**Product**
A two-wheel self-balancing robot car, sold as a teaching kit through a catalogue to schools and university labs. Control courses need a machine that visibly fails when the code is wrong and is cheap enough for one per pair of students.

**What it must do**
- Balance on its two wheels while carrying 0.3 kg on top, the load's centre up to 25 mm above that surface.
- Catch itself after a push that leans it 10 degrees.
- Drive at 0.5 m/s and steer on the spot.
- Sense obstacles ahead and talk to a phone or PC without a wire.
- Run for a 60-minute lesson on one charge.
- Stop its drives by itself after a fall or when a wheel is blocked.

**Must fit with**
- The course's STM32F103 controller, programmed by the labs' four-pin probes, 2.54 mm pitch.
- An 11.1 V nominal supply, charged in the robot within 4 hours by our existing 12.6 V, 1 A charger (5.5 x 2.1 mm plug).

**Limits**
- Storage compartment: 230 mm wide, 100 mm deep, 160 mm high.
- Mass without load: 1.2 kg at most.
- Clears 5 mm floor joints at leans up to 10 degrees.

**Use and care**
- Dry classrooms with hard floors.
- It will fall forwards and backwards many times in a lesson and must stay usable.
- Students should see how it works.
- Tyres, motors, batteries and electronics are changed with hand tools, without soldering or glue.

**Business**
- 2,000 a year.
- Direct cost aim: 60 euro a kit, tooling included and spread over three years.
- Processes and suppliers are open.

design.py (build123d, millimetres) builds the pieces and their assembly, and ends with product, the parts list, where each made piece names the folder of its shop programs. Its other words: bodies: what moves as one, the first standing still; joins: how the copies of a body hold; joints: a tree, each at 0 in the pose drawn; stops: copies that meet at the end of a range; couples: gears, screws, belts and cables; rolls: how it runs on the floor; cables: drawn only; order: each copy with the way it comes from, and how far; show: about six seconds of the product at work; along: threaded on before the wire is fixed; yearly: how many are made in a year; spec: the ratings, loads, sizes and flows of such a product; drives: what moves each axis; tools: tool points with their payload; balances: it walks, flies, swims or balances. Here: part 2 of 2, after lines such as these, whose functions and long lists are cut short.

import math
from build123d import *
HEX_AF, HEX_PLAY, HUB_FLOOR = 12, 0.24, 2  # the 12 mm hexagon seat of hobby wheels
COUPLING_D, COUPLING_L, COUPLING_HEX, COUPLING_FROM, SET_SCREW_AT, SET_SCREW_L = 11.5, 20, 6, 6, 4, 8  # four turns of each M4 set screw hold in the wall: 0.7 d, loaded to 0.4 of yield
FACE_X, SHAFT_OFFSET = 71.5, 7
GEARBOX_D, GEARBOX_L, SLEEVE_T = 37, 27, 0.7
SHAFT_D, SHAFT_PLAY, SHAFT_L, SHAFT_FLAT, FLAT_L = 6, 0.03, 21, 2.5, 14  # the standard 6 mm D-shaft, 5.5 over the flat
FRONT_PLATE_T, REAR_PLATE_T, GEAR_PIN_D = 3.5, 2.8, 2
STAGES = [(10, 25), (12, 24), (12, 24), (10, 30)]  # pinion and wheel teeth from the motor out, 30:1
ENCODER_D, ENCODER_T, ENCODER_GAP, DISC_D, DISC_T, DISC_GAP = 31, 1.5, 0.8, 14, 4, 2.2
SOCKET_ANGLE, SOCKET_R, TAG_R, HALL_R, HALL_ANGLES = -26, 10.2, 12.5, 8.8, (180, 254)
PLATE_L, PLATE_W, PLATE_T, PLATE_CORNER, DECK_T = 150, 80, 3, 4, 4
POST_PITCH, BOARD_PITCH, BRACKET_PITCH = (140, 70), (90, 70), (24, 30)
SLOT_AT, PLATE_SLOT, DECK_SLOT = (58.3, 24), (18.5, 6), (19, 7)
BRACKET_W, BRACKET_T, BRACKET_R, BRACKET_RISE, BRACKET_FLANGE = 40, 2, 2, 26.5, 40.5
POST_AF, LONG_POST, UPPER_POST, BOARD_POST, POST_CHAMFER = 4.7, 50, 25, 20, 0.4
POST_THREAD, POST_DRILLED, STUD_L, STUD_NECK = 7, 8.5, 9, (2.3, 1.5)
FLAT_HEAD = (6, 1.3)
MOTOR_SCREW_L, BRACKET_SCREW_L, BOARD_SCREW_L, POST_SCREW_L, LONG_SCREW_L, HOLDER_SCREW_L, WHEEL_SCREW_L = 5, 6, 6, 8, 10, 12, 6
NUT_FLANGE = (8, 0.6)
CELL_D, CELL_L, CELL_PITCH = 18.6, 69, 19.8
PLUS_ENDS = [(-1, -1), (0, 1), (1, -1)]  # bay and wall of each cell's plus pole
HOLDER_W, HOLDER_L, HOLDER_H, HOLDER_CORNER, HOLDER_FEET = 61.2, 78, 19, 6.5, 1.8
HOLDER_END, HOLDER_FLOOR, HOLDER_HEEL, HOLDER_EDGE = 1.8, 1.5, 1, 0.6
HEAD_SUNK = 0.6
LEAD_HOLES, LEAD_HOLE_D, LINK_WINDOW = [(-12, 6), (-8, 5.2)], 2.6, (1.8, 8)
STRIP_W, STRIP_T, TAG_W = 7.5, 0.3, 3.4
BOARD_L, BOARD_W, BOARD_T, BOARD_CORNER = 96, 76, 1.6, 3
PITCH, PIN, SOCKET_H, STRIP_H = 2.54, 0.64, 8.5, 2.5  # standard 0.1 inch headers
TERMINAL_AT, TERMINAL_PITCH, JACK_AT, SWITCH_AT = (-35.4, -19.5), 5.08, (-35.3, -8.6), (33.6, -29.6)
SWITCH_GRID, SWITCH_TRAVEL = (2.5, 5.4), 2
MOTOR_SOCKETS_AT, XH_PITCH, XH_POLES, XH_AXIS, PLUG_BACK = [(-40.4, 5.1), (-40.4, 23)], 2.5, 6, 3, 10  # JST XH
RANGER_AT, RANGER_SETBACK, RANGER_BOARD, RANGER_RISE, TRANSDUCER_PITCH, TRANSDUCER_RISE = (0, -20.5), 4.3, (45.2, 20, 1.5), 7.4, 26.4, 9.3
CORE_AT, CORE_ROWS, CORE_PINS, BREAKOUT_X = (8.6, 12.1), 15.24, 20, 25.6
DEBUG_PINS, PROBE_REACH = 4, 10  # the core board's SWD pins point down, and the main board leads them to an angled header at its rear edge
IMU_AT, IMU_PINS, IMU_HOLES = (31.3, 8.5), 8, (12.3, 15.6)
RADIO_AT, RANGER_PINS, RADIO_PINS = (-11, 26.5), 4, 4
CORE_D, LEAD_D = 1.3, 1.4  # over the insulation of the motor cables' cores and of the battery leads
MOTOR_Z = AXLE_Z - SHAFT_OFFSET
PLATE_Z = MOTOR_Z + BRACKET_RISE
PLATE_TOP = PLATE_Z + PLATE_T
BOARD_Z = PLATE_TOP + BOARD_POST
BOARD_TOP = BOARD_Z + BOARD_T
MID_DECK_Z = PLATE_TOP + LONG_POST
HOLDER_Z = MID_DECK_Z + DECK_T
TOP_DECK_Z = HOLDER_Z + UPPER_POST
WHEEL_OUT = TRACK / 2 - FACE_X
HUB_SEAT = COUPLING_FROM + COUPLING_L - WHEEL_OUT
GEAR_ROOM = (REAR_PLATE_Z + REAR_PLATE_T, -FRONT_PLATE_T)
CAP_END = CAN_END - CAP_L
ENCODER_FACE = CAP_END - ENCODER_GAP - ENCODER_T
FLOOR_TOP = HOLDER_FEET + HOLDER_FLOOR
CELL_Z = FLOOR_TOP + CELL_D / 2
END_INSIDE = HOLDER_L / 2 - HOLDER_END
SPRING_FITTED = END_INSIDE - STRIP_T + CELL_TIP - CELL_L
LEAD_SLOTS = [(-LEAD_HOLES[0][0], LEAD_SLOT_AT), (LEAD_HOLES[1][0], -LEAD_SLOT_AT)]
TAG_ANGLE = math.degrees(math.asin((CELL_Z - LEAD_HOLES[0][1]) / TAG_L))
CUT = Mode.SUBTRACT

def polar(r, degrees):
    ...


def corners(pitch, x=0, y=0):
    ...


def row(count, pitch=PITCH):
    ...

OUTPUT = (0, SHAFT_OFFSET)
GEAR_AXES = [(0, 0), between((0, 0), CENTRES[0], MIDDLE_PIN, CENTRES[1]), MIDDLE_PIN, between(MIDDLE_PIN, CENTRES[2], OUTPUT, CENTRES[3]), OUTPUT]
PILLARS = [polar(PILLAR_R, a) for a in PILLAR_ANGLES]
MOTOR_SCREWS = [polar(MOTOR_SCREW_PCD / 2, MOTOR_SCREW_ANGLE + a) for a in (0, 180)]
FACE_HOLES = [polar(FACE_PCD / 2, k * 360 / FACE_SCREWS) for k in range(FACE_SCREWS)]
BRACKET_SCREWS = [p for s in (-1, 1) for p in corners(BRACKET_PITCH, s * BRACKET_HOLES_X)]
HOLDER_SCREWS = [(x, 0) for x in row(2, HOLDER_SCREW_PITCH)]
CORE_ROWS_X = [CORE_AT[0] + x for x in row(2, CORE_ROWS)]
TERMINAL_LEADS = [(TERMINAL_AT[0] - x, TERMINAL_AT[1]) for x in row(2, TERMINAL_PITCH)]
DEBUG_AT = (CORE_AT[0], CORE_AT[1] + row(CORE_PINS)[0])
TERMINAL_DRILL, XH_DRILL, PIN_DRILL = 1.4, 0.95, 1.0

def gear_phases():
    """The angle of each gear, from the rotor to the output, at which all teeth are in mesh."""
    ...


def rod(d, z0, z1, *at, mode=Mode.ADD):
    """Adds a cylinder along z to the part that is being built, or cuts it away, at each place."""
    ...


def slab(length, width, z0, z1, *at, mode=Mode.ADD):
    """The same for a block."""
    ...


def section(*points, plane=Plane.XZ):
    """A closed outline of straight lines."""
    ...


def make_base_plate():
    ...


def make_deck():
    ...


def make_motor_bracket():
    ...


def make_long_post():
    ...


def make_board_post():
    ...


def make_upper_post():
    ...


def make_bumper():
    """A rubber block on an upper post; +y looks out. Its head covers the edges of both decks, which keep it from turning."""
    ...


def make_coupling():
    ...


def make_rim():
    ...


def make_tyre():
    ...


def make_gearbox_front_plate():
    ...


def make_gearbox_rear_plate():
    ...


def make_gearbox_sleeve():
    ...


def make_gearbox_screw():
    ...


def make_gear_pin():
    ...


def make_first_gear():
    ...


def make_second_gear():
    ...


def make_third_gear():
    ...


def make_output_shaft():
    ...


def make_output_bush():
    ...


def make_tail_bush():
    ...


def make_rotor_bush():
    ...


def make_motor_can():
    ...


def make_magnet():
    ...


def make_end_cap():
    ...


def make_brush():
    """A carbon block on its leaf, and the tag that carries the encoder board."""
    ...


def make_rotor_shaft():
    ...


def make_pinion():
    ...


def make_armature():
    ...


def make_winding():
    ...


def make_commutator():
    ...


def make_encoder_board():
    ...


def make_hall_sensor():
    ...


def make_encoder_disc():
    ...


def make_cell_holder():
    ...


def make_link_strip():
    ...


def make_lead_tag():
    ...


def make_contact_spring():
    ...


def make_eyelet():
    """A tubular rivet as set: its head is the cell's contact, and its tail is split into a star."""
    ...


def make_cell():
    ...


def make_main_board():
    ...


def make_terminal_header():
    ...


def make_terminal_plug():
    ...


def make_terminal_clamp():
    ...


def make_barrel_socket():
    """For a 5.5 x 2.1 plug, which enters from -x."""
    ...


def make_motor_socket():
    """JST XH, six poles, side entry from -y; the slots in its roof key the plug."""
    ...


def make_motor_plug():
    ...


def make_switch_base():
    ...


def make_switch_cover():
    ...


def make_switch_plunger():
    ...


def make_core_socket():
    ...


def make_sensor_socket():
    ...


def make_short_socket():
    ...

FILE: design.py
def pin_strip(count):
    """The pins under a module; z = 0 is the module's underside."""
    with BuildPart() as strip:
        slab(2.5, count * PITCH, -STRIP_H, 0)
        slab(PIN, PIN, -STRIP_H - 6, 2.8, *[(0, y) for y in row(count)])
    return strip.part


def make_core_pins():
    return pin_strip(CORE_PINS)


def make_sensor_pins():
    return pin_strip(IMU_PINS)


def make_radio_pins():
    return pin_strip(RADIO_PINS)


def make_debug_pins():
    return pin_strip(DEBUG_PINS)


def make_core_board():
    with BuildPart() as board:
        slab(22.8, 53, 0, BOARD_T)
        rod(PIN_DRILL, 0, BOARD_T, *[(x, y) for x in row(2, CORE_ROWS) for y in row(CORE_PINS)], *[(x, row(CORE_PINS)[0]) for x in row(DEBUG_PINS)], mode=CUT)
    return board.part


def make_processor():
    with BuildPart() as chip:
        slab(7, 7, 0, 1.5)
        slab(9, 6, 0, 0.4)
        slab(6, 9, 0, 0.4)
    return chip.part


def make_usb_socket():
    with BuildPart() as socket:
        slab(7.5, 5.5, 0, 2.6)
        slab(6.9, 4, 0.35, 2.25, (0, 0.75), mode=CUT)
    return socket.part


def make_boot_jumpers():
    """Two rows of three pins, each with its jumper."""
    with BuildPart() as jumpers:
        slab(2 * PITCH, 3 * PITCH, 0, STRIP_H)
        slab(2.4, 5, STRIP_H, STRIP_H + 6, *[(x, PITCH / 2) for x in row(2)])
        slab(PIN, PIN, STRIP_H, STRIP_H + 6, *[(x, -PITCH) for x in row(2)])
    return jumpers.part


def make_reset_key():
    with BuildPart() as key:
        slab(3.5, 6, 0, 1.8)
        slab(1.4, 2.8, 1.8, 2.5)
    return key.part


def make_crystal():
    with BuildPart() as crystal:
        with BuildSketch():
            SlotOverall(10.5, 4)
        extrude(amount=3.4)
        fillet(crystal.edges().group_by(Axis.Z)[-1], 0.5)
    return crystal.part


def make_sensor_board():
    with BuildPart() as board:
        slab(16, 20.6, 0, BOARD_T, (6.6, 0))
        rod(PIN_DRILL, 0, BOARD_T, *[(0, y) for y in row(IMU_PINS)], mode=CUT)
        rod(3, 0, BOARD_T, *[(IMU_HOLES[0], y) for y in row(2, IMU_HOLES[1])], mode=CUT)
    return board.part


def make_inertial_chip():
    with BuildPart() as chip:
        slab(4, 4, 0, 0.9)
    return chip.part


def make_sensor_capacitor():
    with BuildPart() as capacitor:
        slab(1.6, 3.2, 0, 1.6)
    return capacitor.part


def make_sensor_resistor():
    with BuildPart() as resistor:
        slab(0.8, 1.6, 0, 0.6)
    return resistor.part


def make_radio_board():
    with BuildPart() as board:
        slab(36, 15.5, 0, BOARD_T, (-16.2, 0))
        slab(27, 13, BOARD_T, BOARD_T + 0.8, (-20.5, 0))
        rod(PIN_DRILL, 0, BOARD_T, *[(0, y) for y in row(RADIO_PINS)], mode=CUT)
    return board.part


def make_radio_chip():
    with BuildPart() as chip:
        slab(6, 6, 0, 1)
    return chip.part


def make_ranger_board():
    """Its z looks ahead; the origin is the middle of the lower edge, on the back."""
    length, height, thick = RANGER_BOARD
    with BuildPart() as board:
        slab(length, height, 0, thick, (0, height / 2))
        rod(1.8, 0, thick, *corners((length - 3.6, height - 3.6), 0, height / 2), mode=CUT)
        rod(PIN_DRILL, 0, thick, *[(x, 2) for x in row(RANGER_PINS)], mode=CUT)
    return board.part


def make_ranger_pins():
    with BuildPart() as pins:
        slab(RANGER_PINS * PITCH, 1.8, -STRIP_H, 0, (0, 2))
        slab(PIN, PIN, -RANGER_SETBACK, RANGER_BOARD[2] + 1, *[(x, 2) for x in row(RANGER_PINS)])
        slab(PIN, 7.3, -RANGER_SETBACK - PIN / 2, -RANGER_SETBACK + PIN / 2, *[(x, -1.33) for x in row(RANGER_PINS)])
    return pins.part


def make_ranger_chip():
    with BuildPart() as chip:
        slab(3.9, 8.7, 0, 1.6)
        slab(6, 8, 0, 0.4)
    return chip.part


def make_transducer_can():
    with BuildPart() as can:
        rod(16, 0, 12)
        fillet(can.edges().group_by(Axis.Z)[-1], 0.6)
        rod(13, 1, 12, mode=CUT)
    return can.part


def make_transducer_liner():
    with BuildPart() as liner:
        rod(13, 1, 11.4)
        rod(12.2, 6, 11.4, mode=CUT)
    return liner.part


def make_transducer_horn():
    with BuildPart() as horn:
        revolve(section((0, 6), (1.5, 6), (4.2, 8.6), (3.9, 8.8), (1, 7), (0, 7.3)), Axis.Z)
    return horn.part


def make_transducer_mesh():
    with BuildPart() as mesh:
        with BuildSketch(Plane.XY.offset(9)):
            with PolarLocations(0, 2, 45, 180), GridLocations(0.8, 0, 15, 1):
                Rectangle(0.3, 13)
            Circle(6, mode=Mode.INTERSECT)
            add(Circle(6.1, mode=Mode.PRIVATE) - Circle(5.8, mode=Mode.PRIVATE))
        extrude(amount=0.2)
    return mesh.part


# ================================================================ Screws and nuts
def flat_screw(length):
    """M3 with a low flat head and a cross recess."""
    r, top = FLAT_HEAD[0] / 2, FLAT_HEAD[1]
    with BuildPart() as screw:
        revolve(section((0, top), (0, -length), (1.15, -length), (1.5, 0.35 - length), (1.5, 0), (r, 0), (r, top - 0.3), (r - 0.3, top)), Axis.Z)
        for plane in (Plane.XZ, Plane.YZ):
            extrude(section((-1.6, top), (-0.5, top - 1.7), (0.5, top - 1.7), (1.6, top), plane=plane), amount=0.35, both=True, mode=CUT)
    return screw.part


def make_motor_screw():
    return flat_screw(MOTOR_SCREW_L)


def make_bracket_screw():
    return flat_screw(BRACKET_SCREW_L)


def make_board_screw():
    return flat_screw(BOARD_SCREW_L)


def make_post_screw():
    return flat_screw(POST_SCREW_L)


def make_long_screw():
    return flat_screw(LONG_SCREW_L)


def socket_screw(outline, key, depth):
    top = max(z for r, z in outline)
    with BuildPart() as screw:
        revolve(section(*outline), Axis.Z)
        with BuildSketch(Plane.XY.offset(top)):
            RegularPolygon(key / 2, 6, major_radius=False)
        extrude(amount=-depth, mode=CUT)
    return screw.part


def make_holder_screw():
    return socket_screw([(0, 0), (3.36, 0), (1.5, -1.86), (1.5, 0.3 - HOLDER_SCREW_L), (1.2, -HOLDER_SCREW_L), (0, -HOLDER_SCREW_L)], 2, 1.3)


def make_set_screw():
    return socket_screw([(0, 0), (2, 0), (2, 0.48 - SET_SCREW_L), (1.55, -SET_SCREW_L), (0, -SET_SCREW_L)], 2, 3)


def make_wheel_screw():
    return socket_screw([(0, 2.2), (1.55, 2.2), (2.7, 1.6), (3.45, 0.9), (3.8, 0.35), (3.8, 0), (2, 0), (2, 0.5 - WHEEL_SCREW_L), (1.55, -WHEEL_SCREW_L),
                         (0, -WHEEL_SCREW_L)], 2.5, 1.3)


def make_lock_nut():
    flange_r, flange_t = NUT_FLANGE[0] / 2, NUT_FLANGE[1]
    with BuildPart() as nut:
        with BuildSketch():
            RegularPolygon(2.75, 6, major_radius=False)
        extrude(amount=3)
        revolve(section((1.5, 0), (3.2, 0), (3.2, 2.65), (2.75, 3), (1.5, 3)), Axis.Z, mode=Mode.INTERSECT)
        revolve(section((1.5, 0), (flange_r, 0), (flange_r, flange_t), (2.6, flange_t + 0.5), (2.6, 3.9), (2.2, 4.4), (1.5, 4.4)), Axis.Z)
    return nut.part


# ================================================================ Places
FLIP = Rot(180, 0, 0)
DRIVES = [Plane(origin=(s * FACE_X, 0, MOTOR_Z), x_dir=(0, s, 0), z_dir=(s, 0, 0)).location for s in (-1, 1)]  # left, right
AXLES = [drive * Pos(*OUTPUT) for drive in DRIVES]
GEARS = [[drive * Pos(*at) * Rot(0, 0, phase) for drive in DRIVES] for at, phase in zip(GEAR_AXES, gear_phases())]
ENCODER_SOCKETS = [drive * Rot(0, 0, SOCKET_ANGLE - 90) * Pos(0, SOCKET_R, ENCODER_FACE) * FLIP for drive in DRIVES]
BOARD_SOCKETS = [Pos(*at, BOARD_TOP) * Rot(0, 0, -90) for at in MOTOR_SOCKETS_AT]
TERMINAL, SWITCH = Pos(*TERMINAL_AT, BOARD_TOP), Pos(*SWITCH_AT, BOARD_TOP)
CORE, IMU, RADIO = (Pos(*at, BOARD_TOP + SOCKET_H + STRIP_H) for at in (CORE_AT, IMU_AT, RADIO_AT))
RANGER = Pos(RANGER_AT[0], RANGER_AT[1] - RANGER_SETBACK, BOARD_TOP + RANGER_RISE) * Rot(90, 0, 0)
TRANSDUCERS = [RANGER * Pos(x, TRANSDUCER_RISE, RANGER_BOARD[2]) for x in row(2, TRANSDUCER_PITCH)]


def on_end_wall(bay, side):
    """A place inside the holder's front (-1) or rear (1) wall, on the axis of bay -1, 0 or 1; z looks at the cell, y up."""
    return Plane(origin=(bay * CELL_PITCH, side * END_INSIDE, HOLDER_Z + CELL_Z), x_dir=(side, 0, 0), z_dir=(0, -side, 0)).location


if __name__ == "__main__":
    deck, bracket, long_post, upper_post, board_post = make_deck(), make_motor_bracket(), make_long_post(), make_upper_post(), make_board_post()
    motor_screw, board_screw, post_screw, long_screw = make_motor_screw(), make_board_screw(), make_post_screw(), make_long_screw()
    bracket_screw, holder_screw, set_screw, wheel_screw, lock_nut = make_bracket_screw(), make_holder_screw(), make_set_screw(), make_wheel_screw(), make_lock_nut()
    coupling, rim, tyre, bumper = make_coupling(), make_rim(), make_tyre(), make_bumper()
    front_plate, rear_plate, sleeve, gearbox_screw = make_gearbox_front_plate(), make_gearbox_rear_plate(), make_gearbox_sleeve(), make_gearbox_screw()
    gear_pin, first_gear, second_gear, third_gear = make_gear_pin(), make_first_gear(), make_second_gear(), make_third_gear()
    output_shaft, output_bush, tail_bush, rotor_bush = make_output_shaft(), make_output_bush(), make_tail_bush(), make_rotor_bush()
    can, magnet, end_cap, brush = make_motor_can(), make_magnet(), make_end_cap(), make_brush()
    rotor_shaft, pinion, armature, winding, commutator = make_rotor_shaft(), make_pinion(), make_armature(), make_winding(), make_commutator()
    encoder_board, hall_sensor, encoder_disc = make_encoder_board(), make_hall_sensor(), make_encoder_disc()
    link_strip, lead_tag, spring, eyelet, cell = make_link_strip(), make_lead_tag(), make_contact_spring(), make_eyelet(), make_cell()
    motor_socket, motor_plug, terminal_clamp = make_motor_socket(), make_motor_plug(), make_terminal_clamp()
    core_socket, short_socket, core_pins, crystal, ranger_chip = make_core_socket(), make_short_socket(), make_core_pins(), make_crystal(), make_ranger_chip()
    transducer_can, transducer_liner = make_transducer_can(), make_transducer_liner()
    transducer_horn, transducer_mesh, sensor_resistor = make_transducer_horn(), make_transducer_mesh(), make_sensor_resistor()
    assembly = Compound(children=[
        Pos(0, 0, PLATE_Z) * make_base_plate(),  # Base plate-1
        *[drive * bracket for drive in DRIVES],  # Motor bracket
        *[Pos(x, y, PLATE_TOP) * bracket_screw for x, y in BRACKET_SCREWS],  # Bracket screw
        *[Pos(x, y, PLATE_TOP) * long_post for x, y in corners(POST_PITCH)],  # Long post
        *[Pos(x, y, PLATE_TOP) * board_post for x, y in corners(BOARD_PITCH)],  # Board post
        *[Pos(x, y, PLATE_Z) * FLIP * post_screw for x, y in corners(POST_PITCH) + corners(BOARD_PITCH)],  # Post screw
        Pos(0, 0, MID_DECK_Z) * deck,  # Deck-1
        *[Pos(x, y, HOLDER_Z) * upper_post for x, y in corners(POST_PITCH)],  # Upper post
        *[Pos(x, y, HOLDER_Z) * Rot(0, 0, 0 if y > 0 else 180) * bumper for x, y in corners(POST_PITCH)],  # Bumper
        Pos(0, 0, TOP_DECK_Z + DECK_T) * Rot(0, 180, 0) * deck,  # Deck-2
        *[Pos(x, y, TOP_DECK_Z + DECK_T) * long_screw for x, y in corners(POST_PITCH)],  # Long screw

        *[drive * front_plate for drive in DRIVES],  # Gearbox front plate
        *[drive * rear_plate for drive in DRIVES],  # Gearbox rear plate
        *[drive * sleeve for drive in DRIVES],  # Gearbox sleeve
        *[drive * place * gearbox_screw for drive in DRIVES for place in [Pos(*at, GEAR_ROOM[0] - 1.8) * FLIP for at in PILLARS] + [Pos(*at, GEAR_ROOM[0]) for at in MOTOR_SCREWS]],  # Gearbox screw
        *[drive * Pos(*at) * gear_pin for drive in DRIVES for at in GEAR_AXES[1:4]],  # Gear pin
        *[place * first_gear for place in GEARS[1]],  # First gear
        *[place * second_gear for place in GEARS[2]],  # Second gear
        *[place * third_gear for place in GEARS[3]],  # Third gear
        *[axle * output_shaft for axle in AXLES],  # Output shaft
        *[axle * output_bush for axle in AXLES],  # Output bush
        *[axle * tail_bush for axle in AXLES],  # Tail bush
        *[drive * can for drive in DRIVES],  # Motor can
        *[drive * Rot(0, 0, a) * magnet for drive in DRIVES for a in (-5, 175)],  # Magnet
        *[drive * end_cap for drive in DRIVES],  # End cap
        *[drive * Rot(0, 0, SOCKET_ANGLE + a) * brush for drive in DRIVES for a in (90, 270)],  # Brush
        *[drive * Pos(0, 0, z) * rotor_bush for drive in DRIVES for z in (-GEARBOX_L, CAP_END - ENCODER_GAP)],  # Rotor bush
        *[place * rotor_shaft for place in GEARS[0]],  # Rotor shaft
        *[place * pinion for place in GEARS[0]],  # Pinion
        *[place * armature for place in GEARS[0]],  # Armature
        *[place * Rot(0, 0, a) * winding for place in GEARS[0] for a in (0, 120, 240)],  # Winding
        *[place * commutator for place in GEARS[0]],  # Commutator
        *[place * encoder_disc for place in GEARS[0]],  # Encoder disc
        *[drive * encoder_board for drive in DRIVES],  # Encoder board
        *[drive * Rot(0, 0, a) * hall_sensor for drive in DRIVES for a in HALL_ANGLES],  # Hall sensor
        *[place * motor_socket for place in ENCODER_SOCKETS],  # Encoder socket
        *[drive * Pos(*at, BRACKET_T) * motor_screw for drive in DRIVES for at in FACE_HOLES],  # Motor screw

        *[axle * Pos(0, 0, COUPLING_FROM) * coupling for axle in AXLES],  # Coupling
        *[axle * Pos(0, s * (r + SET_SCREW_L), COUPLING_FROM + SET_SCREW_AT) * Rot(-90 * s, 0, 0) * set_screw for axle in AXLES for s, r in ((1, SHAFT_FLAT), (-1, (SHAFT_D - SHAFT_PLAY) / 2))],  # Set screw
        *[axle * Pos(0, 0, WHEEL_OUT) * rim for axle in AXLES],  # Rim
        *[axle * Pos(0, 0, WHEEL_OUT) * tyre for axle in AXLES],  # Tyre
        *[axle * Pos(0, 0, WHEEL_OUT + HUB_SEAT + HUB_FLOOR) * wheel_screw for axle in AXLES],  # Wheel screw

        Pos(0, 0, BOARD_Z) * make_main_board(),  # Main board-1
        *[Pos(x, y, BOARD_TOP) * board_screw for x, y in corners(BOARD_PITCH)],  # Board screw
        TERMINAL * make_terminal_header(),  # Terminal header-1
        TERMINAL * make_terminal_plug(),  # Terminal plug-1
        *[TERMINAL * Pos(x, 0, 0) * terminal_clamp for x in row(2, TERMINAL_PITCH)],  # Terminal clamp
        Pos(*JACK_AT, BOARD_TOP) * make_barrel_socket(),  # Barrel socket-1
        *[place * motor_socket for place in BOARD_SOCKETS],  # Motor socket
        *[place * motor_plug for place in ENCODER_SOCKETS + BOARD_SOCKETS],  # Motor plug
        SWITCH * make_switch_base(),  # Switch base-1
        SWITCH * make_switch_cover(),  # Switch cover-1
        SWITCH * make_switch_plunger(),  # Switch plunger-1
        *[Pos(x, CORE_AT[1], BOARD_TOP) * core_socket for x in CORE_ROWS_X],  # Core socket
        Pos(*IMU_AT, BOARD_TOP) * make_sensor_socket(),  # Sensor socket-1
        Pos(*RANGER_AT, BOARD_TOP) * Rot(0, 0, 90) * short_socket,  # Short socket-1
        Pos(*RADIO_AT, BOARD_TOP) * short_socket,  # Short socket-2
        Pos(*DEBUG_AT, BOARD_TOP) * Rot(0, 0, 90) * short_socket,  # Short socket-3
        CORE * make_core_board(),  # Core board-1
        *[CORE * Pos(x, 0, 0) * core_pins for x in row(2, CORE_ROWS)],  # Core pins
        CORE * Pos(0, row(CORE_PINS)[0], 0) * Rot(0, 0, 90) * make_debug_pins(),  # Debug pins-1
        CORE * Pos(0, 0, BOARD_T) * Rot(0, 0, 45) * make_processor(),  # Processor-1
        CORE * Pos(0, 24, BOARD_T) * make_usb_socket(),  # USB socket-1
        CORE * Pos(0, -11, BOARD_T) * crystal,  # Core crystal-1
        CORE * Pos(-2.6, 13.5, BOARD_T) * make_boot_jumpers(),  # Boot jumpers-1
        CORE * Pos(3.5, 13.5, BOARD_T) * make_reset_key(),  # Reset key-1
        IMU * make_sensor_board(),  # Sensor board-1
        IMU * make_sensor_pins(),  # Sensor pins-1
        IMU * Pos(6.5, 0, BOARD_T) * make_inertial_chip(),  # Inertial chip-1
        IMU * Pos(12.4, 0, BOARD_T) * make_sensor_capacitor(),  # Sensor capacitor-1
        *[IMU * Pos(x, y, BOARD_T) * sensor_resistor for x, y in corners((3, 13), 6.5)],  # Sensor resistor
        RADIO * make_radio_board(),  # Radio board-1
        RADIO * make_radio_pins(),  # Radio pins-1
        RADIO * Pos(-18, 0, BOARD_T + 0.8) * make_radio_chip(),  # Radio chip-1
        RANGER * make_ranger_board(),  # Ranger board-1
        RANGER * make_ranger_pins(),  # Ranger pins-1
        RANGER * Pos(0, RANGER_BOARD[1] - 2.6, RANGER_BOARD[2]) * crystal,  # Ranger crystal-1
        *[RANGER * Pos(x, 11, 0) * FLIP * ranger_chip for x in row(3, 14)],  # Ranger chip
        *[place * transducer_can for place in TRANSDUCERS],  # Transducer can
        *[place * transducer_liner for place in TRANSDUCERS],  # Transducer liner
        *[place * transducer_horn for place in TRANSDUCERS],  # Transducer horn
        *[place * transducer_mesh for place in TRANSDUCERS],  # Transducer mesh

        Pos(0, 0, HOLDER_Z) * make_cell_holder(),  # Cell holder-1
        *[Pos(x, y, HOLDER_Z + FLOOR_TOP - HEAD_SUNK) * holder_screw for x, y in HOLDER_SCREWS],  # Holder screw
        *[Pos(x, y, MID_DECK_Z) * FLIP * lock_nut for x, y in HOLDER_SCREWS],  # Lock nut
        on_end_wall(0, 1) * Rot(0, 0, 180) * link_strip,  # Link strip-1
        on_end_wall(1, -1) * link_strip,  # Link strip-2
        *[on_end_wall(s, s) * Rot(0, 0, 180 + TAG_ANGLE) * lead_tag for s in (-1, 1)],  # Lead tag
        *[on_end_wall(*end) * eyelet for end in PLUS_ENDS + [(1, 1)]],  # Eyelet
        *[on_end_wall(bay, -side) * Pos(0, 0, STRIP_T) * spring for bay, side in PLUS_ENDS],  # Contact spring
        *[on_end_wall(bay, -side) * Pos(0, 0, STRIP_T + SPRING_FITTED) * cell for bay, side in PLUS_ENDS],  # Cell
    ])


def names(piece, *numbers):
    return [f"{piece}-{n}" for n in numbers]


def each(piece, count):
    return names(piece, *range(1, count + 1))


def made(folder, material, finish, **more):
    return {"folder": folder, "material": material, "finish": finish, **more}


def unit(name, parts):
    """The parts of one bought unit, each with its material, finish and grams."""
    return {piece: {"bought": name, "material": material, "finish": finish, "grams": grams} for piece, (material, finish, grams) in parts.items()}


def thread(d, pitch, start, end, male=False):
    return {"male": male, "d": d, "pitch": pitch, "from": list(start), "to": list(end)}


def low_head(length, locking=", locking patch"):
    return {"bought": f"low flat head machine screw M3x{length}, cross recess{locking}", "material": "steel", "finish": "nickel", "grams": round(0.2 + 0.045 * length, 2),
            "threads": [thread(3, 0.5, (0, 0, 0), (0, 0, -length), male=True)]}


def spacer(length, ends, grams, lower_thread=thread(3, 0.5, (0, 0, 0), (0, 0, POST_THREAD))):
    return {"bought": f"brass hexagon spacer M3, {length} long, {POST_AF} across flats, {ends}", "material": "brass C360", "finish": "brass", "grams": grams,
            "threads": [lower_thread, thread(3, 0.5, (0, 0, length), (0, 0, length - POST_THREAD))]}


BLACK, WHITE, MODULE_BLUE, MATT_GREY, GREEN, YELLOW = "#151515 plastic", "#f0f0ea plastic", "#14509b plastic", "#b9babc paint", "#8fd12c plastic", "#c9b43a plastic"
GEARMOTOR = {  # piece: material, finish, grams, copies in one gearmotor
    "Gearbox front plate": ("zinc", "zinc", 30, 1), "Gearbox rear plate": ("zinc", "zinc", 20, 1), "Gearbox sleeve": ("steel", MATT_GREY, 16, 1),
    "Gearbox screw": ("steel", "zinc steel", 0.2, 5), "Gear pin": ("steel", "steel", 0.6, 3), "First gear": ("steel", "steel", 3.8, 1),
    "Second gear": ("steel", "steel", 3.9, 1), "Third gear": ("steel", "steel", 3.6, 1), "Output shaft": ("steel", "steel", 12.5, 1),
    "Output bush": ("sintered bronze", "bronze", 1.7, 1), "Tail bush": ("sintered bronze", "bronze", 0.2, 1), "Motor can": ("steel", MATT_GREY, 15, 1),
    "Magnet": ("ferrite", "#38383c plastic", 6.4, 2), "End cap": ("PA6", BLACK, 2.2, 1), "Brush": ("phosphor bronze", "bronze", 0.2, 2),
    "Rotor bush": ("sintered bronze", "bronze", 0.3, 2), "Rotor shaft": ("steel", "steel", 1, 1), "Pinion": ("steel", "steel", 0.6, 1),
    "Armature": ("steel", "blackened steel", 10, 1), "Winding": ("copper", "copper", 2.3, 3), "Commutator": ("copper", "copper", 0.8, 1),
    "Encoder disc": ("ferrite", BLACK, 2.2, 1), "Encoder board": ("FR4", "#2f7d4a plastic", 2.2, 1), "Hall sensor": ("epoxy", BLACK, 0.1, 2),
    "Encoder socket": ("PA6", WHITE, 0.4, 1)}
pieces = {
    "Base plate": made("base_plate", "aluminium 5052-H32", "#0a9fd2 anodised aluminium"),
    "Deck": made("deck", "acrylic", "clear"),
    "Motor bracket": made("motor_bracket", "steel DC01", "black paint"),
    "Coupling": made("coupling", "brass C360", "brass"),
    "Rim": made("rim", "ABS", "#f7d117 plastic"),
    "Tyre": made("tyre", "rubber NR", "black rubber"),
    "Bumper": made("bumper", "rubber NR", "black rubber"),
    "Cell holder": made("cell_holder", "ABS", BLACK),
    "Link strip": made("link_strip", "nickel silver", "nickel"),
    "Lead tag": made("lead_tag", "nickel silver", "nickel"),
    "Contact spring": made("contact_spring", "spring steel", "nickel"),
    "Main board": made("main_board", "FR4", "#123f86 plastic"),
    "Eyelet": {"bought": "tubular rivet 3 x 3.5, brass", "material": "brass C260", "finish": "brass", "grams": 0.16, "set": True},
    "Cell": {"bought": "protected lithium-ion cell 18650, button top, 18.6 x 69, 3.7 V 2600 mAh; its protection cuts at 2.5 V, 4.28 V and 8 A", "finish": "#2a72ee plastic", "grams": 48},
    "Long post": spacer(LONG_POST, "female-female", 7.2), "Board post": spacer(BOARD_POST, "female-female", 2.3),
    "Upper post": spacer(UPPER_POST, "male-female, stud with locking patch", 4.1, thread(3, 0.5, (0, 0, -STUD_NECK[1]), (0, 0, -STUD_L), male=True)),
    "Motor screw": low_head(MOTOR_SCREW_L), "Bracket screw": low_head(BRACKET_SCREW_L), "Board screw": low_head(BOARD_SCREW_L), "Post screw": low_head(POST_SCREW_L),
    "Long screw": low_head(LONG_SCREW_L, locking=""),  # plain, so that the top deck comes off and the locked posts stay
    "Holder screw": {"bought": f"ISO10642 M3x{HOLDER_SCREW_L}", "finish": "nickel"},
    "Lock nut": {"bought": "nylon-insert flange nut M3", "material": "steel", "finish": "zinc steel", "grams": 0.6, "threads": [thread(3, 0.5, (0, 0, 0), (0, 0, 4.4))]},
    "Set screw": {"bought": f"ISO4026 M4x{SET_SCREW_L}", "finish": "nickel"}, "Wheel screw": {"bought": f"ISO7380 M4x{WHEEL_SCREW_L}", "finish": "nickel"},
    **unit("JGB37-520 gearmotor 12 V 330 rpm, 30:1 spur gearbox, 11-pulse Hall encoder", {piece: data[:3] for piece, data in GEARMOTOR.items()}),
    **unit("low pluggable terminal 5.08, right-angle header, 2 poles, 10 A", {"Terminal header": ("PA6", GREEN, 0.9)}),
    **unit("low pluggable terminal 5.08, screw plug, 2 poles, 10 A", {"Terminal plug": ("PA6", GREEN, 1.4), "Terminal clamp": ("brass", "nickel", 0.6)}),
    **unit("DC-005 barrel socket 5.5 x 2.1, 5 A", {"Barrel socket": ("PBT", BLACK, 1.3)}),
    **unit("JST S6B-XH-A-1 socket, 3 A", {"Motor socket": ("PA6", WHITE, 0.4)}),
    **unit("JST XHP-6 plug of the motor cable, 3 A", {"Motor plug": ("PA6", WHITE, 0.4)}),
    **unit("latching push switch 8.5 x 8.5, 30 V 0.3 A", {"Switch base": ("PA6", BLACK, 0.4), "Switch cover": ("acetal", "#bfc0c6 plastic", 0.3), "Switch plunger": ("acetal", WHITE, 0.2)}),
    **unit("socket strip 1 x 20, 2.54", {"Core socket": ("PBT", BLACK, 1.7)}),
    **unit("socket strip 1 x 8, 2.54", {"Sensor socket": ("PBT", BLACK, 0.7)}),
    **unit("socket strip 1 x 4, 2.54", {"Short socket": ("PBT", BLACK, 0.4)}),
    **unit("STM32F103C8T6 core board, 3.3 V 50 mA", {"Core board": ("FR4", MODULE_BLUE, 4), "Core pins": ("brass", YELLOW, 1.2), "Debug pins": ("brass", YELLOW, 0.3),
                                                   "Processor": ("epoxy", BLACK, 0.2), "USB socket": ("steel", "nickel", 0.3), "Core crystal": ("steel", "nickel", 0.5),
                                                   "Boot jumpers": ("PBT", YELLOW, 0.5), "Reset key": ("steel", "nickel", 0.1)}),
    **unit("GY-521 MPU6050 inertial module, 5 V 5 mA", {"Sensor board": ("FR4", MODULE_BLUE, 1.1), "Sensor pins": ("brass", "#8d8f92 plastic", 0.5), "Inertial chip": ("epoxy", BLACK, 0.1),
                                                        "Sensor capacitor": ("epoxy", "#e08a28 plastic", 0.03), "Sensor resistor": ("ceramic", "tin", 0.003)}),
    **unit("HC-06 Bluetooth serial module, 5 V 40 mA", {"Radio board": ("FR4", "#2b6b55 plastic", 2.6), "Radio pins": ("brass", "#8d8f92 plastic", 0.3), "Radio chip": ("epoxy", BLACK, 0.1)}),
    **unit("HC-SR04 ultrasonic ranger, 5 V 15 mA", {"Ranger board": ("FR4", MODULE_BLUE, 2.8), "Ranger pins": ("brass", "nickel", 0.3), "Ranger crystal": ("steel", "nickel", 0.5),
                                                    "Ranger chip": ("epoxy", BLACK, 0.15), "Transducer can": ("aluminium", "aluminium", 1.3),
                                                    "Transducer liner": ("ABS", BLACK, 0.8), "Transducer horn": ("aluminium", "aluminium", 0.1),
                                                    "Transducer mesh": ("steel", "blackened steel", 0.1)})}
pieces["Gearbox front plate"]["threads"] = [thread(3, 0.5, (x, y, 0), (x, y, -FRONT_PLATE_T)) for x, y in FACE_HOLES]


def gearmotor(n, parts=GEARMOTOR):
    """The copies of these parts in the left (1) or right (2) gearmotor."""
    return [f"{piece}-{(n - 1) * GEARMOTOR[piece][3] + k + 1}" for piece in parts for k in range(GEARMOTOR[piece][3])]


SIDES = [(1, "left", -1), (2, "right", 1)]
TRAIN = ["rotor", "first gear", "second gear", "third gear", "wheel"]
TRAIN_PIECES = ["Pinion", "First gear", "Second gear", "Third gear", "Output shaft"]
bodies, joints, couples = {"chassis": ["Base plate-1"], "plunger": ["Switch plunger-1"]}, [], []
for n, side, s in SIDES:
    bodies[f"{side} wheel"] = [f"{piece}-{n}" for piece in ("Output shaft", "Coupling", "Rim", "Tyre", "Wheel screw")] + names("Set screw", 2 * n - 1, 2 * n)
    bodies[f"{side} rotor"] = gearmotor(n, ["Rotor shaft", "Pinion", "Armature", "Winding", "Commutator", "Encoder disc"])
    bodies |= {f"{side} {body}": [f"{piece}-{n}"] for body, piece in zip(TRAIN[1:4], TRAIN_PIECES[1:4])}
    joints += [{"name": f"{side} {body}", "type": "hinge", "on": "chassis", "moves": f"{side} {body}", "at": list(places[n - 1].position), "axis": [1, 0, 0]}
               for body, places in zip(TRAIN[::-1], GEARS[::-1])]
    couples += [{"follows": f"{side} {TRAIN[k]}", "drive": f"{side} {TRAIN[k + 1]}", "ratio": -STAGES[k][1] / STAGES[k][0],
                 "between": [f"{TRAIN_PIECES[k]}-{n}", f"{TRAIN_PIECES[k + 1]}-{n}"]} for k in (3, 2, 1, 0)]
joints.append({"name": "power switch", "type": "slide", "on": "chassis", "moves": "plunger", "at": list(SWITCH.position), "axis": [0, 0, -1], "range": [0, SWITCH_TRAVEL],
               "holds_by": ["Switch plunger-1", "Switch cover-1"]})  # its own spring and heart cam latch it


def lead(finish, d, stations):
    return {"d": d, "finish": finish, "through": [["chassis", list(Vector(at)), list(Vector(way).normalized())] for at, way in stations]}


def flat_cable(start, end, stations):
    """The six cores of a motor cable, which fan out to the two plugs. A station: its middle, its heading, and the way its width lies."""
    cores, pitches = [], [(CORE_D + XH_PITCH) / 2, *[CORE_D] * (len(stations) - 2), (CORE_D + XH_PITCH) / 2]
    for k in row(XH_POLES, 1):
        ends = [(plug * Pos(k * XH_PITCH, 1.5 - PLUG_BACK, XH_AXIS)).position for plug in (start, end)]
        run = [(Vector(at) + Vector(way).cross(Vector(across)).cross(Vector(way)).normalized() * k * pitch, way) for (at, way, across), pitch in zip(stations, pitches)]
        cores.append(lead("#e4eff3 plastic", CORE_D, [(ends[0], -Plane(start).y_dir), *run, (ends[1], Plane(end).y_dir)]))
    return cores

# Rails. BAT: three protected 18650 cells in series, 9.6 to 12.6 V, 1.4 A rated and 4 A with both motors stalled, by the red and black 0.5 mm2 leads to terminal J1.
#   Each cell's own protection cuts it off when it is empty, full or shorted, and so guards holder, leads and terminal too.
#   On the board the resettable fuse F1 (holds 2 A, trips at 3.5) comes first; then the MOSFET Q2, which blocks a reversed battery without a current.
# Charging: in place, from the kit's 12.6 V 1 A constant-current, constant-voltage plug-top charger, by the barrel socket J2, the 1.1 A fuse F2 and the diode D4,
#   to 4.12 V a cell in three hours. D4 leaves the socket's pin dead and blocks a reversed plug. The cells stay in circuit.
# VM: BAT behind the MOSFET Q1, which cuts the drives and all else. Q1 is on while the push switch is latched and the monitor U4 finds the battery good
#   (on above 10 V, off below 8.9). Braking energy, 1.7 J at most, goes back into the cells; if these are out or cut off, the suppressor D3 takes it at under 18 V.
# +5V, 0.15 A: from VM by the LM2596, for ranger, inertial and radio module. +3V3, 80 mA: from +5V by the AMS1117, for core board, the bridges' reference and encoders.
#   The processor reads VM through a divider, so that its program can stop the motors at 9.6 V, and when a driven wheel has stood for a second.
# Left motor, 12 V, 0.65 A at 0.1 N m, 2.5 A stalled: DRV8870 bridge U2 (45 V, 3.6 A, 0.57 ohm), socket J3, cores 1 and 6 of the left flat cable (3 A).
#   The bridge chops at 3.3 V / (10 x 0.13 ohm) = 2.5 A, also in a reversal at speed. It brakes by shorting.
#   It loses 0.25 W at the rated torque, and 2.6 W with its wheel blocked (2.1 A), which its pad leads into both ground pours: about 130 C if the stall lasts.
# Right motor: the same from bridge U5, socket J4 and the right flat cable. Timer 4 pulses both bridges.
# Encoders: +3V3 on core 5, ground on core 2, signals on cores 3 and 4 to timer 3 (left) and timer 2 (right). The modules stand in their sockets.
# Programs are loaded and debugged by a probe on the SWD header J6, from behind; the USB socket above it has its data lines to itself.
SLOT_X, SLOT_Y, SLOT_Z = -SLOT_AT[0], SLOT_AT[1], PLATE_Z + PLATE_T / 2
WIRE_Y, WIRE_Z = TERMINAL_AT[1] - 12, BOARD_TOP + 3.85
(RED_X, RED_Z), (BLACK_X, BLACK_Z) = [(x, HOLDER_Z + z) for x, z in LEAD_HOLES]
UNDER_FLOOR = HOLDER_Z + HOLDER_FEET / 2
cables = [
    *flat_cable(ENCODER_SOCKETS[0], BOARD_SOCKETS[0], [
        ((-13, -24, 15.5), (1, -0.1, 0), (0, 0.5, -0.9)), ((-3, -19.5, 21), (0.7, 0.45, 0.55), (0.2, 0.65, -0.75)), ((1.5, -12, 31.5), (0, 0.55, 0.85), (0.35, 0.8, -0.5)),
        ((-3, -8, 42), (-0.7, 0.05, 0.7), (0.1, 1, 0)), ((-17, -14, 49), (-0.85, -0.5, 0.15), (-0.5, 0.85, 0)), ((-32, -23.5, 48.5), (-1, -0.25, -0.1), (-0.2, 0.85, 0.45)),
        ((-46, -SLOT_Y, 47), (-1, 0, 0.2), (0.2, 0.2, 1)), ((SLOT_X, -SLOT_Y, SLOT_Z), (-0.75, 0, 0.7), (0.7, 0, 0.75)), ((-68.5, -23, 64.5), (-0.6, 0.2, 0.75), (0.8, 0.1, 0.6)),
        ((-74.5, -16.5, 75.5), (-0.2, 0.7, 0.7), (0.8, 0.4, -0.2)), ((-72.5, -3.5, 82.5), (0.5, 0.85, 0.2), (0.7, -0.3, -0.5)), ((-61, 4.3, 81.5), (1, 0.2, -0.12), (0.2, -1, -0.25))]),
    *flat_cable(ENCODER_SOCKETS[1], BOARD_SOCKETS[1], [
        ((12, 24.3, 16), (-1, 0.15, 0.2), (0, -0.4, -0.9)), ((-4, 24.5, 27.5), (-0.8, 0, 0.6), (-0.6, -0.2, -0.8)), ((-25, SLOT_Y, 41.5), (-0.9, 0, 0.4), (-0.4, 0, -0.9)),
        ((-46, SLOT_Y, 47), (-1, 0, 0.3), (-0.3, 0, -1)), ((SLOT_X, SLOT_Y, SLOT_Z), (-0.75, 0, 0.7), (-0.7, 0, -0.75)), ((-69.5, SLOT_Y, 64), (-0.75, 0, 0.65), (-0.6, -0.3, -0.7)),
        ((-77, 23.5, 75), (-0.15, 0, 1), (-0.45, -0.9, 0)), ((-71, 23, 83), (1, 0, 0.2), (0, -1, 0.1)), ((-60, 23, 81.5), (1, 0, -0.2), (0, -1, 0))]),
    lead("#e0303c plastic", LEAD_D, [
        ((RED_X, STRIP_T - END_INSIDE, RED_Z), (0, -1, 0)), ((RED_X, -HOLDER_L / 2, RED_Z), (0, -1, 0)), ((-17.5, -44.5, 114), (-1, 0, -0.2)), ((-27, -42, 114.3), (-0.9, 0.4, 0.3)),
        ((-37, -35, 117.5), (-0.8, 0.5, 0.25)), ((-49, -28, 116.3), (-0.85, 0.4, -0.4)), ((-59.5, -SLOT_Y, MID_DECK_Z + DECK_T / 2), (-0.6, 0, -0.8)), ((-64, -31, 97), (-0.15, -0.7, -0.7)),
        ((-69, -39.8, 88.5), (-0.65, -0.35, -0.7)), ((-76.5, -36, 77), (-0.2, 0.55, -0.8)), ((-71.5, -30.2, 68.7), (0.9, 0.2, -0.3)), ((-60, -33, 73), (0.8, -0.4, 0.45)),
        ((-45, -41, 81.5), (0.9, -0.3, 0.25)), ((-37.5, -41.3, 82), (1, 0.2, 0)), ((TERMINAL_LEADS[0][0], WIRE_Y - 4, WIRE_Z), (0, 1, 0)), ((TERMINAL_LEADS[0][0], WIRE_Y, WIRE_Z), (0, 1, 0))]),
    lead("#141414 plastic", LEAD_D, [
        ((-RED_X, END_INSIDE - STRIP_T, RED_Z), (0, -1, 0)), ((*LEAD_SLOTS[0], HOLDER_Z + FLOOR_TOP - HOLDER_FLOOR / 2), (0, -0.75, -0.65)), ((-RED_X, 23, UNDER_FLOOR), (0, -1, 0)),
        ((BLACK_X, -23, UNDER_FLOOR), (0, -1, 0)), ((*LEAD_SLOTS[1], HOLDER_Z + FLOOR_TOP - HOLDER_FLOOR / 2), (0, -0.8, 0.6)),
        ((BLACK_X, -HOLDER_L / 2 + 1, BLACK_Z), (0, -1, 0.1)), ((-14, -44.5, 117), (-1, -0.1, 0.15)), ((-25, -43.5, 117.5), (-1, 0.3, -0.1)), ((-36, -37.5, 115), (-0.8, 0.5, -0.15)),
        ((-47, -29.5, 113), (-0.8, 0.55, -0.2)), ((-55.5, -SLOT_Y, MID_DECK_Z + DECK_T / 2), (-0.65, 0, -0.75)), ((-62, -31, 96), (-0.25, -0.65, -0.7)),
        ((-69, -39.5, 85.7), (-0.65, -0.3, -0.7)), ((-75, -35.5, 74.5), (-0.1, 0.5, -0.85)), ((-69.5, -30.5, 65.5), (0.9, 0.1, -0.35)), ((-57, -34, 67), (0.8, -0.45, 0.4)),
        ((-44, -42, 78), (0.8, -0.1, 0.5)), ((TERMINAL_LEADS[1][0], WIRE_Y - 4, WIRE_Z), (0, 1, 0)), ((TERMINAL_LEADS[1][0], WIRE_Y, WIRE_Z), (0, 1, 0))])]

UP, DOWN, AHEAD, BEHIND = [0, 0, 1], [0, 0, -1], [0, -1, 0], [0, 1, 0]


def put(copies, way=None, travel=30):
    return {"put": copies, "from": way, "travel": travel} if way else {"put": copies}


SOLDERED = ["Terminal header-1", "Barrel socket-1", *each("Motor socket", 2), *each("Core socket", 2), "Sensor socket-1", *each("Short socket", 3)]
ON_CORE_BOARD = ["Processor-1", "USB socket-1", "Core crystal-1", "Boot jumpers-1", "Reset key-1", "Debug pins-1", *each("Core pins", 2)]
# Tightening, over the drag of the locking: M3 on metal 0.5 N m, on the holder and the board 0.15; set screws 1.5; wheel screws 0.5.
order = [put(["Base plate-1"]), put(each("Motor bracket", 2), DOWN), put(each("Bracket screw", 8), UP),
         put(each("Long post", 4) + each("Board post", 4), UP), put(each("Post screw", 8), DOWN)]
for n, side, s in SIDES:
    out = [s, 0, 0]
    order += [{"put": gearmotor(n), "path": [[-s * (SHAFT_L + 2), 0, 0], [0, 0, -60]]}, put(names("Motor screw", *range(6 * n - 5, 6 * n + 1)), out),
              put([f"Coupling-{n}"], out), put([f"Set screw-{2 * n - 1}"], UP, 12), put([f"Set screw-{2 * n}"], DOWN, 12),
              put([f"Motor plug-{n}"], [0, s * polar(1, SOCKET_ANGLE)[0], polar(1, SOCKET_ANGLE)[1]], 12),
              {"group": f"{side} wheel", "steps": [put([f"Rim-{n}"]), put([f"Tyre-{n}"], out)]}, put([f"@{side} wheel"], out, 40), put([f"Wheel screw-{n}"], out)]
order += [
    {"group": "controller", "steps": [put(["Main board-1"]), put(SOLDERED, UP, 15), put(["Switch base-1", "Switch cover-1", "Switch plunger-1"], UP, 15)]},
    put(["@controller"], UP, 60), put(each("Board screw", 4), UP),
    put(["Core board-1", *ON_CORE_BOARD], UP), put(["Sensor board-1", "Sensor pins-1", "Inertial chip-1", "Sensor capacitor-1", *each("Sensor resistor", 4)], UP),
    put(["Radio board-1", "Radio pins-1", "Radio chip-1"], UP),
    put(["Ranger board-1", "Ranger pins-1", "Ranger crystal-1", *each("Ranger chip", 3), *each("Transducer can", 2), *each("Transducer liner", 2), *each("Transducer horn", 2),
         *each("Transducer mesh", 2)], UP),
    put(names("Motor plug", 3, 4), [-1, 0, 0], 15),  # each has come up sideways through its slot in the plate
    {"group": "battery deck", "steps": [  # springs and leads are soldered to strips and tags before these meet the plastic
        put(["Cell holder-1"]),
        {"group": "rear link", "steps": [put(["Link strip-1"]), put(["Contact spring-1"], AHEAD, 10)]}, put(["@rear link"], AHEAD, 3),
        {"group": "front link", "steps": [put(["Link strip-2"]), put(["Contact spring-2"], BEHIND, 10)]}, put(["@front link"], BEHIND, 3),
        {"group": "minus tag", "steps": [put(["Lead tag-2"]), put(["Contact spring-3"], AHEAD, 10)]}, put(["@minus tag"], AHEAD, 3), put(["Lead tag-1"], BEHIND, 3),
        put(names("Eyelet", 1, 3), BEHIND, 15), put(names("Eyelet", 2, 4), AHEAD, 15),
        put(["Deck-1"], DOWN), put(each("Holder screw", 2), UP), put(each("Lock nut", 2), DOWN)]},
    put(["@battery deck"], UP, 40), put(each("Upper post", 4), UP), put(each("Bumper", 4), UP),
    put(["Terminal plug-1", *each("Terminal clamp", 2)], AHEAD, 20),  # wired in the hand, once the leads are through the deck
    put(["Cell-2"], UP), put(names("Cell", 1, 3), UP),  # the middle cell goes in first and comes out last
    put(["Deck-2"], UP), put(each("Long screw", 4), UP)]

product = {
    "name": "Two-wheel self-balancing robot car",
    "yearly": 2000,
    "pieces": pieces,
    "bodies": bodies,
    "joins": [*[[copy, "Main board-1", "solder"] for copy in SOLDERED + ["Switch base-1"]],
              *[[f"Core pins-{n}", f"Core socket-{n}", "press"] for n in (1, 2)], ["Sensor pins-1", "Sensor socket-1", "press"],
              ["Ranger pins-1", "Short socket-1", "press"], ["Radio pins-1", "Short socket-2", "press"], ["Debug pins-1", "Short socket-3", "press"],
              ["Terminal plug-1", "Terminal header-1", "press"],
              *[[f"Bumper-{n}", f"Upper post-{n}", "press"] for n in (1, 2, 3, 4)],
              *[[f"Motor plug-{n}", f"Encoder socket-{n}", "press"] for n in (1, 2)], *[[f"Motor plug-{n + 2}", f"Motor socket-{n}", "press"] for n in (1, 2)],
              *[[f"Tyre-{n}", f"Rim-{n}", "snap"] for n in (1, 2)],  # the beads catch behind the rim's lips, and carry the torque by their stretch
              *[[copy, "Core board-1", "solder"] for copy in ON_CORE_BOARD],
              *[[f"{module} pins-1", f"{module} board-1", "solder"] for module in ("Sensor", "Radio", "Ranger")],
              *[[cell, "Cell holder-1", "snap"] for cell in each("Cell", 3)],
              *[[eyelet, "Cell holder-1", "stake"] for eyelet in each("Eyelet", 4)],
              ["Contact spring-1", "Link strip-1", "solder"], ["Contact spring-2", "Link strip-2", "solder"], ["Contact spring-3", "Lead tag-2", "solder"]],
    "joints": joints,
    "couples": couples,
    "stops": [{"joint": "power switch", "at": 0, "between": ["Switch plunger-1", "Switch cover-1"]},
              {"joint": "power switch", "at": SWITCH_TRAVEL, "between": ["Switch plunger-1", "Switch base-1"]}],
    # At 12 V on the motor. Through bridge, fuse and cells the stall torque is 0.36 N m on a full battery and 0.27 on an empty one
    "drives": [{"joint": f"{side} wheel", "by": [f"Motor can-{n}", f"Armature-{n}"], "rated": 0.1, "peak": 0.45, "speed": 1980} for n, side, s in SIDES],
    "rolls": {"along": AHEAD, "wheels": [[f"{side} wheel", f"Tyre-{n}"] for n, side, s in SIDES]},
    "balances": True,
    "tools": [{"on": "Deck-2", "at": [0, 0, TOP_DECK_Z + DECK_T], "payload_kg": 0.3}],
    "cables": cables,
    "order": order,
    "show": [{"move": {"power switch": SWITCH_TRAVEL}, "seconds": 0.4}, {"light": True, "seconds": 0.2}, {"move": {"roll": -15}, "seconds": 0.5}, {"move": {"roll": 300}, "seconds": 2},
             {"move": {"roll": 280}, "seconds": 0.5}, {"move": {"roll": 295}, "seconds": 0.5}, {"move": {"roll": 0}, "seconds": 2}],
    "spec": {"size": [208, 98, 140], "grams": 1000, "volts": 11.1},
}
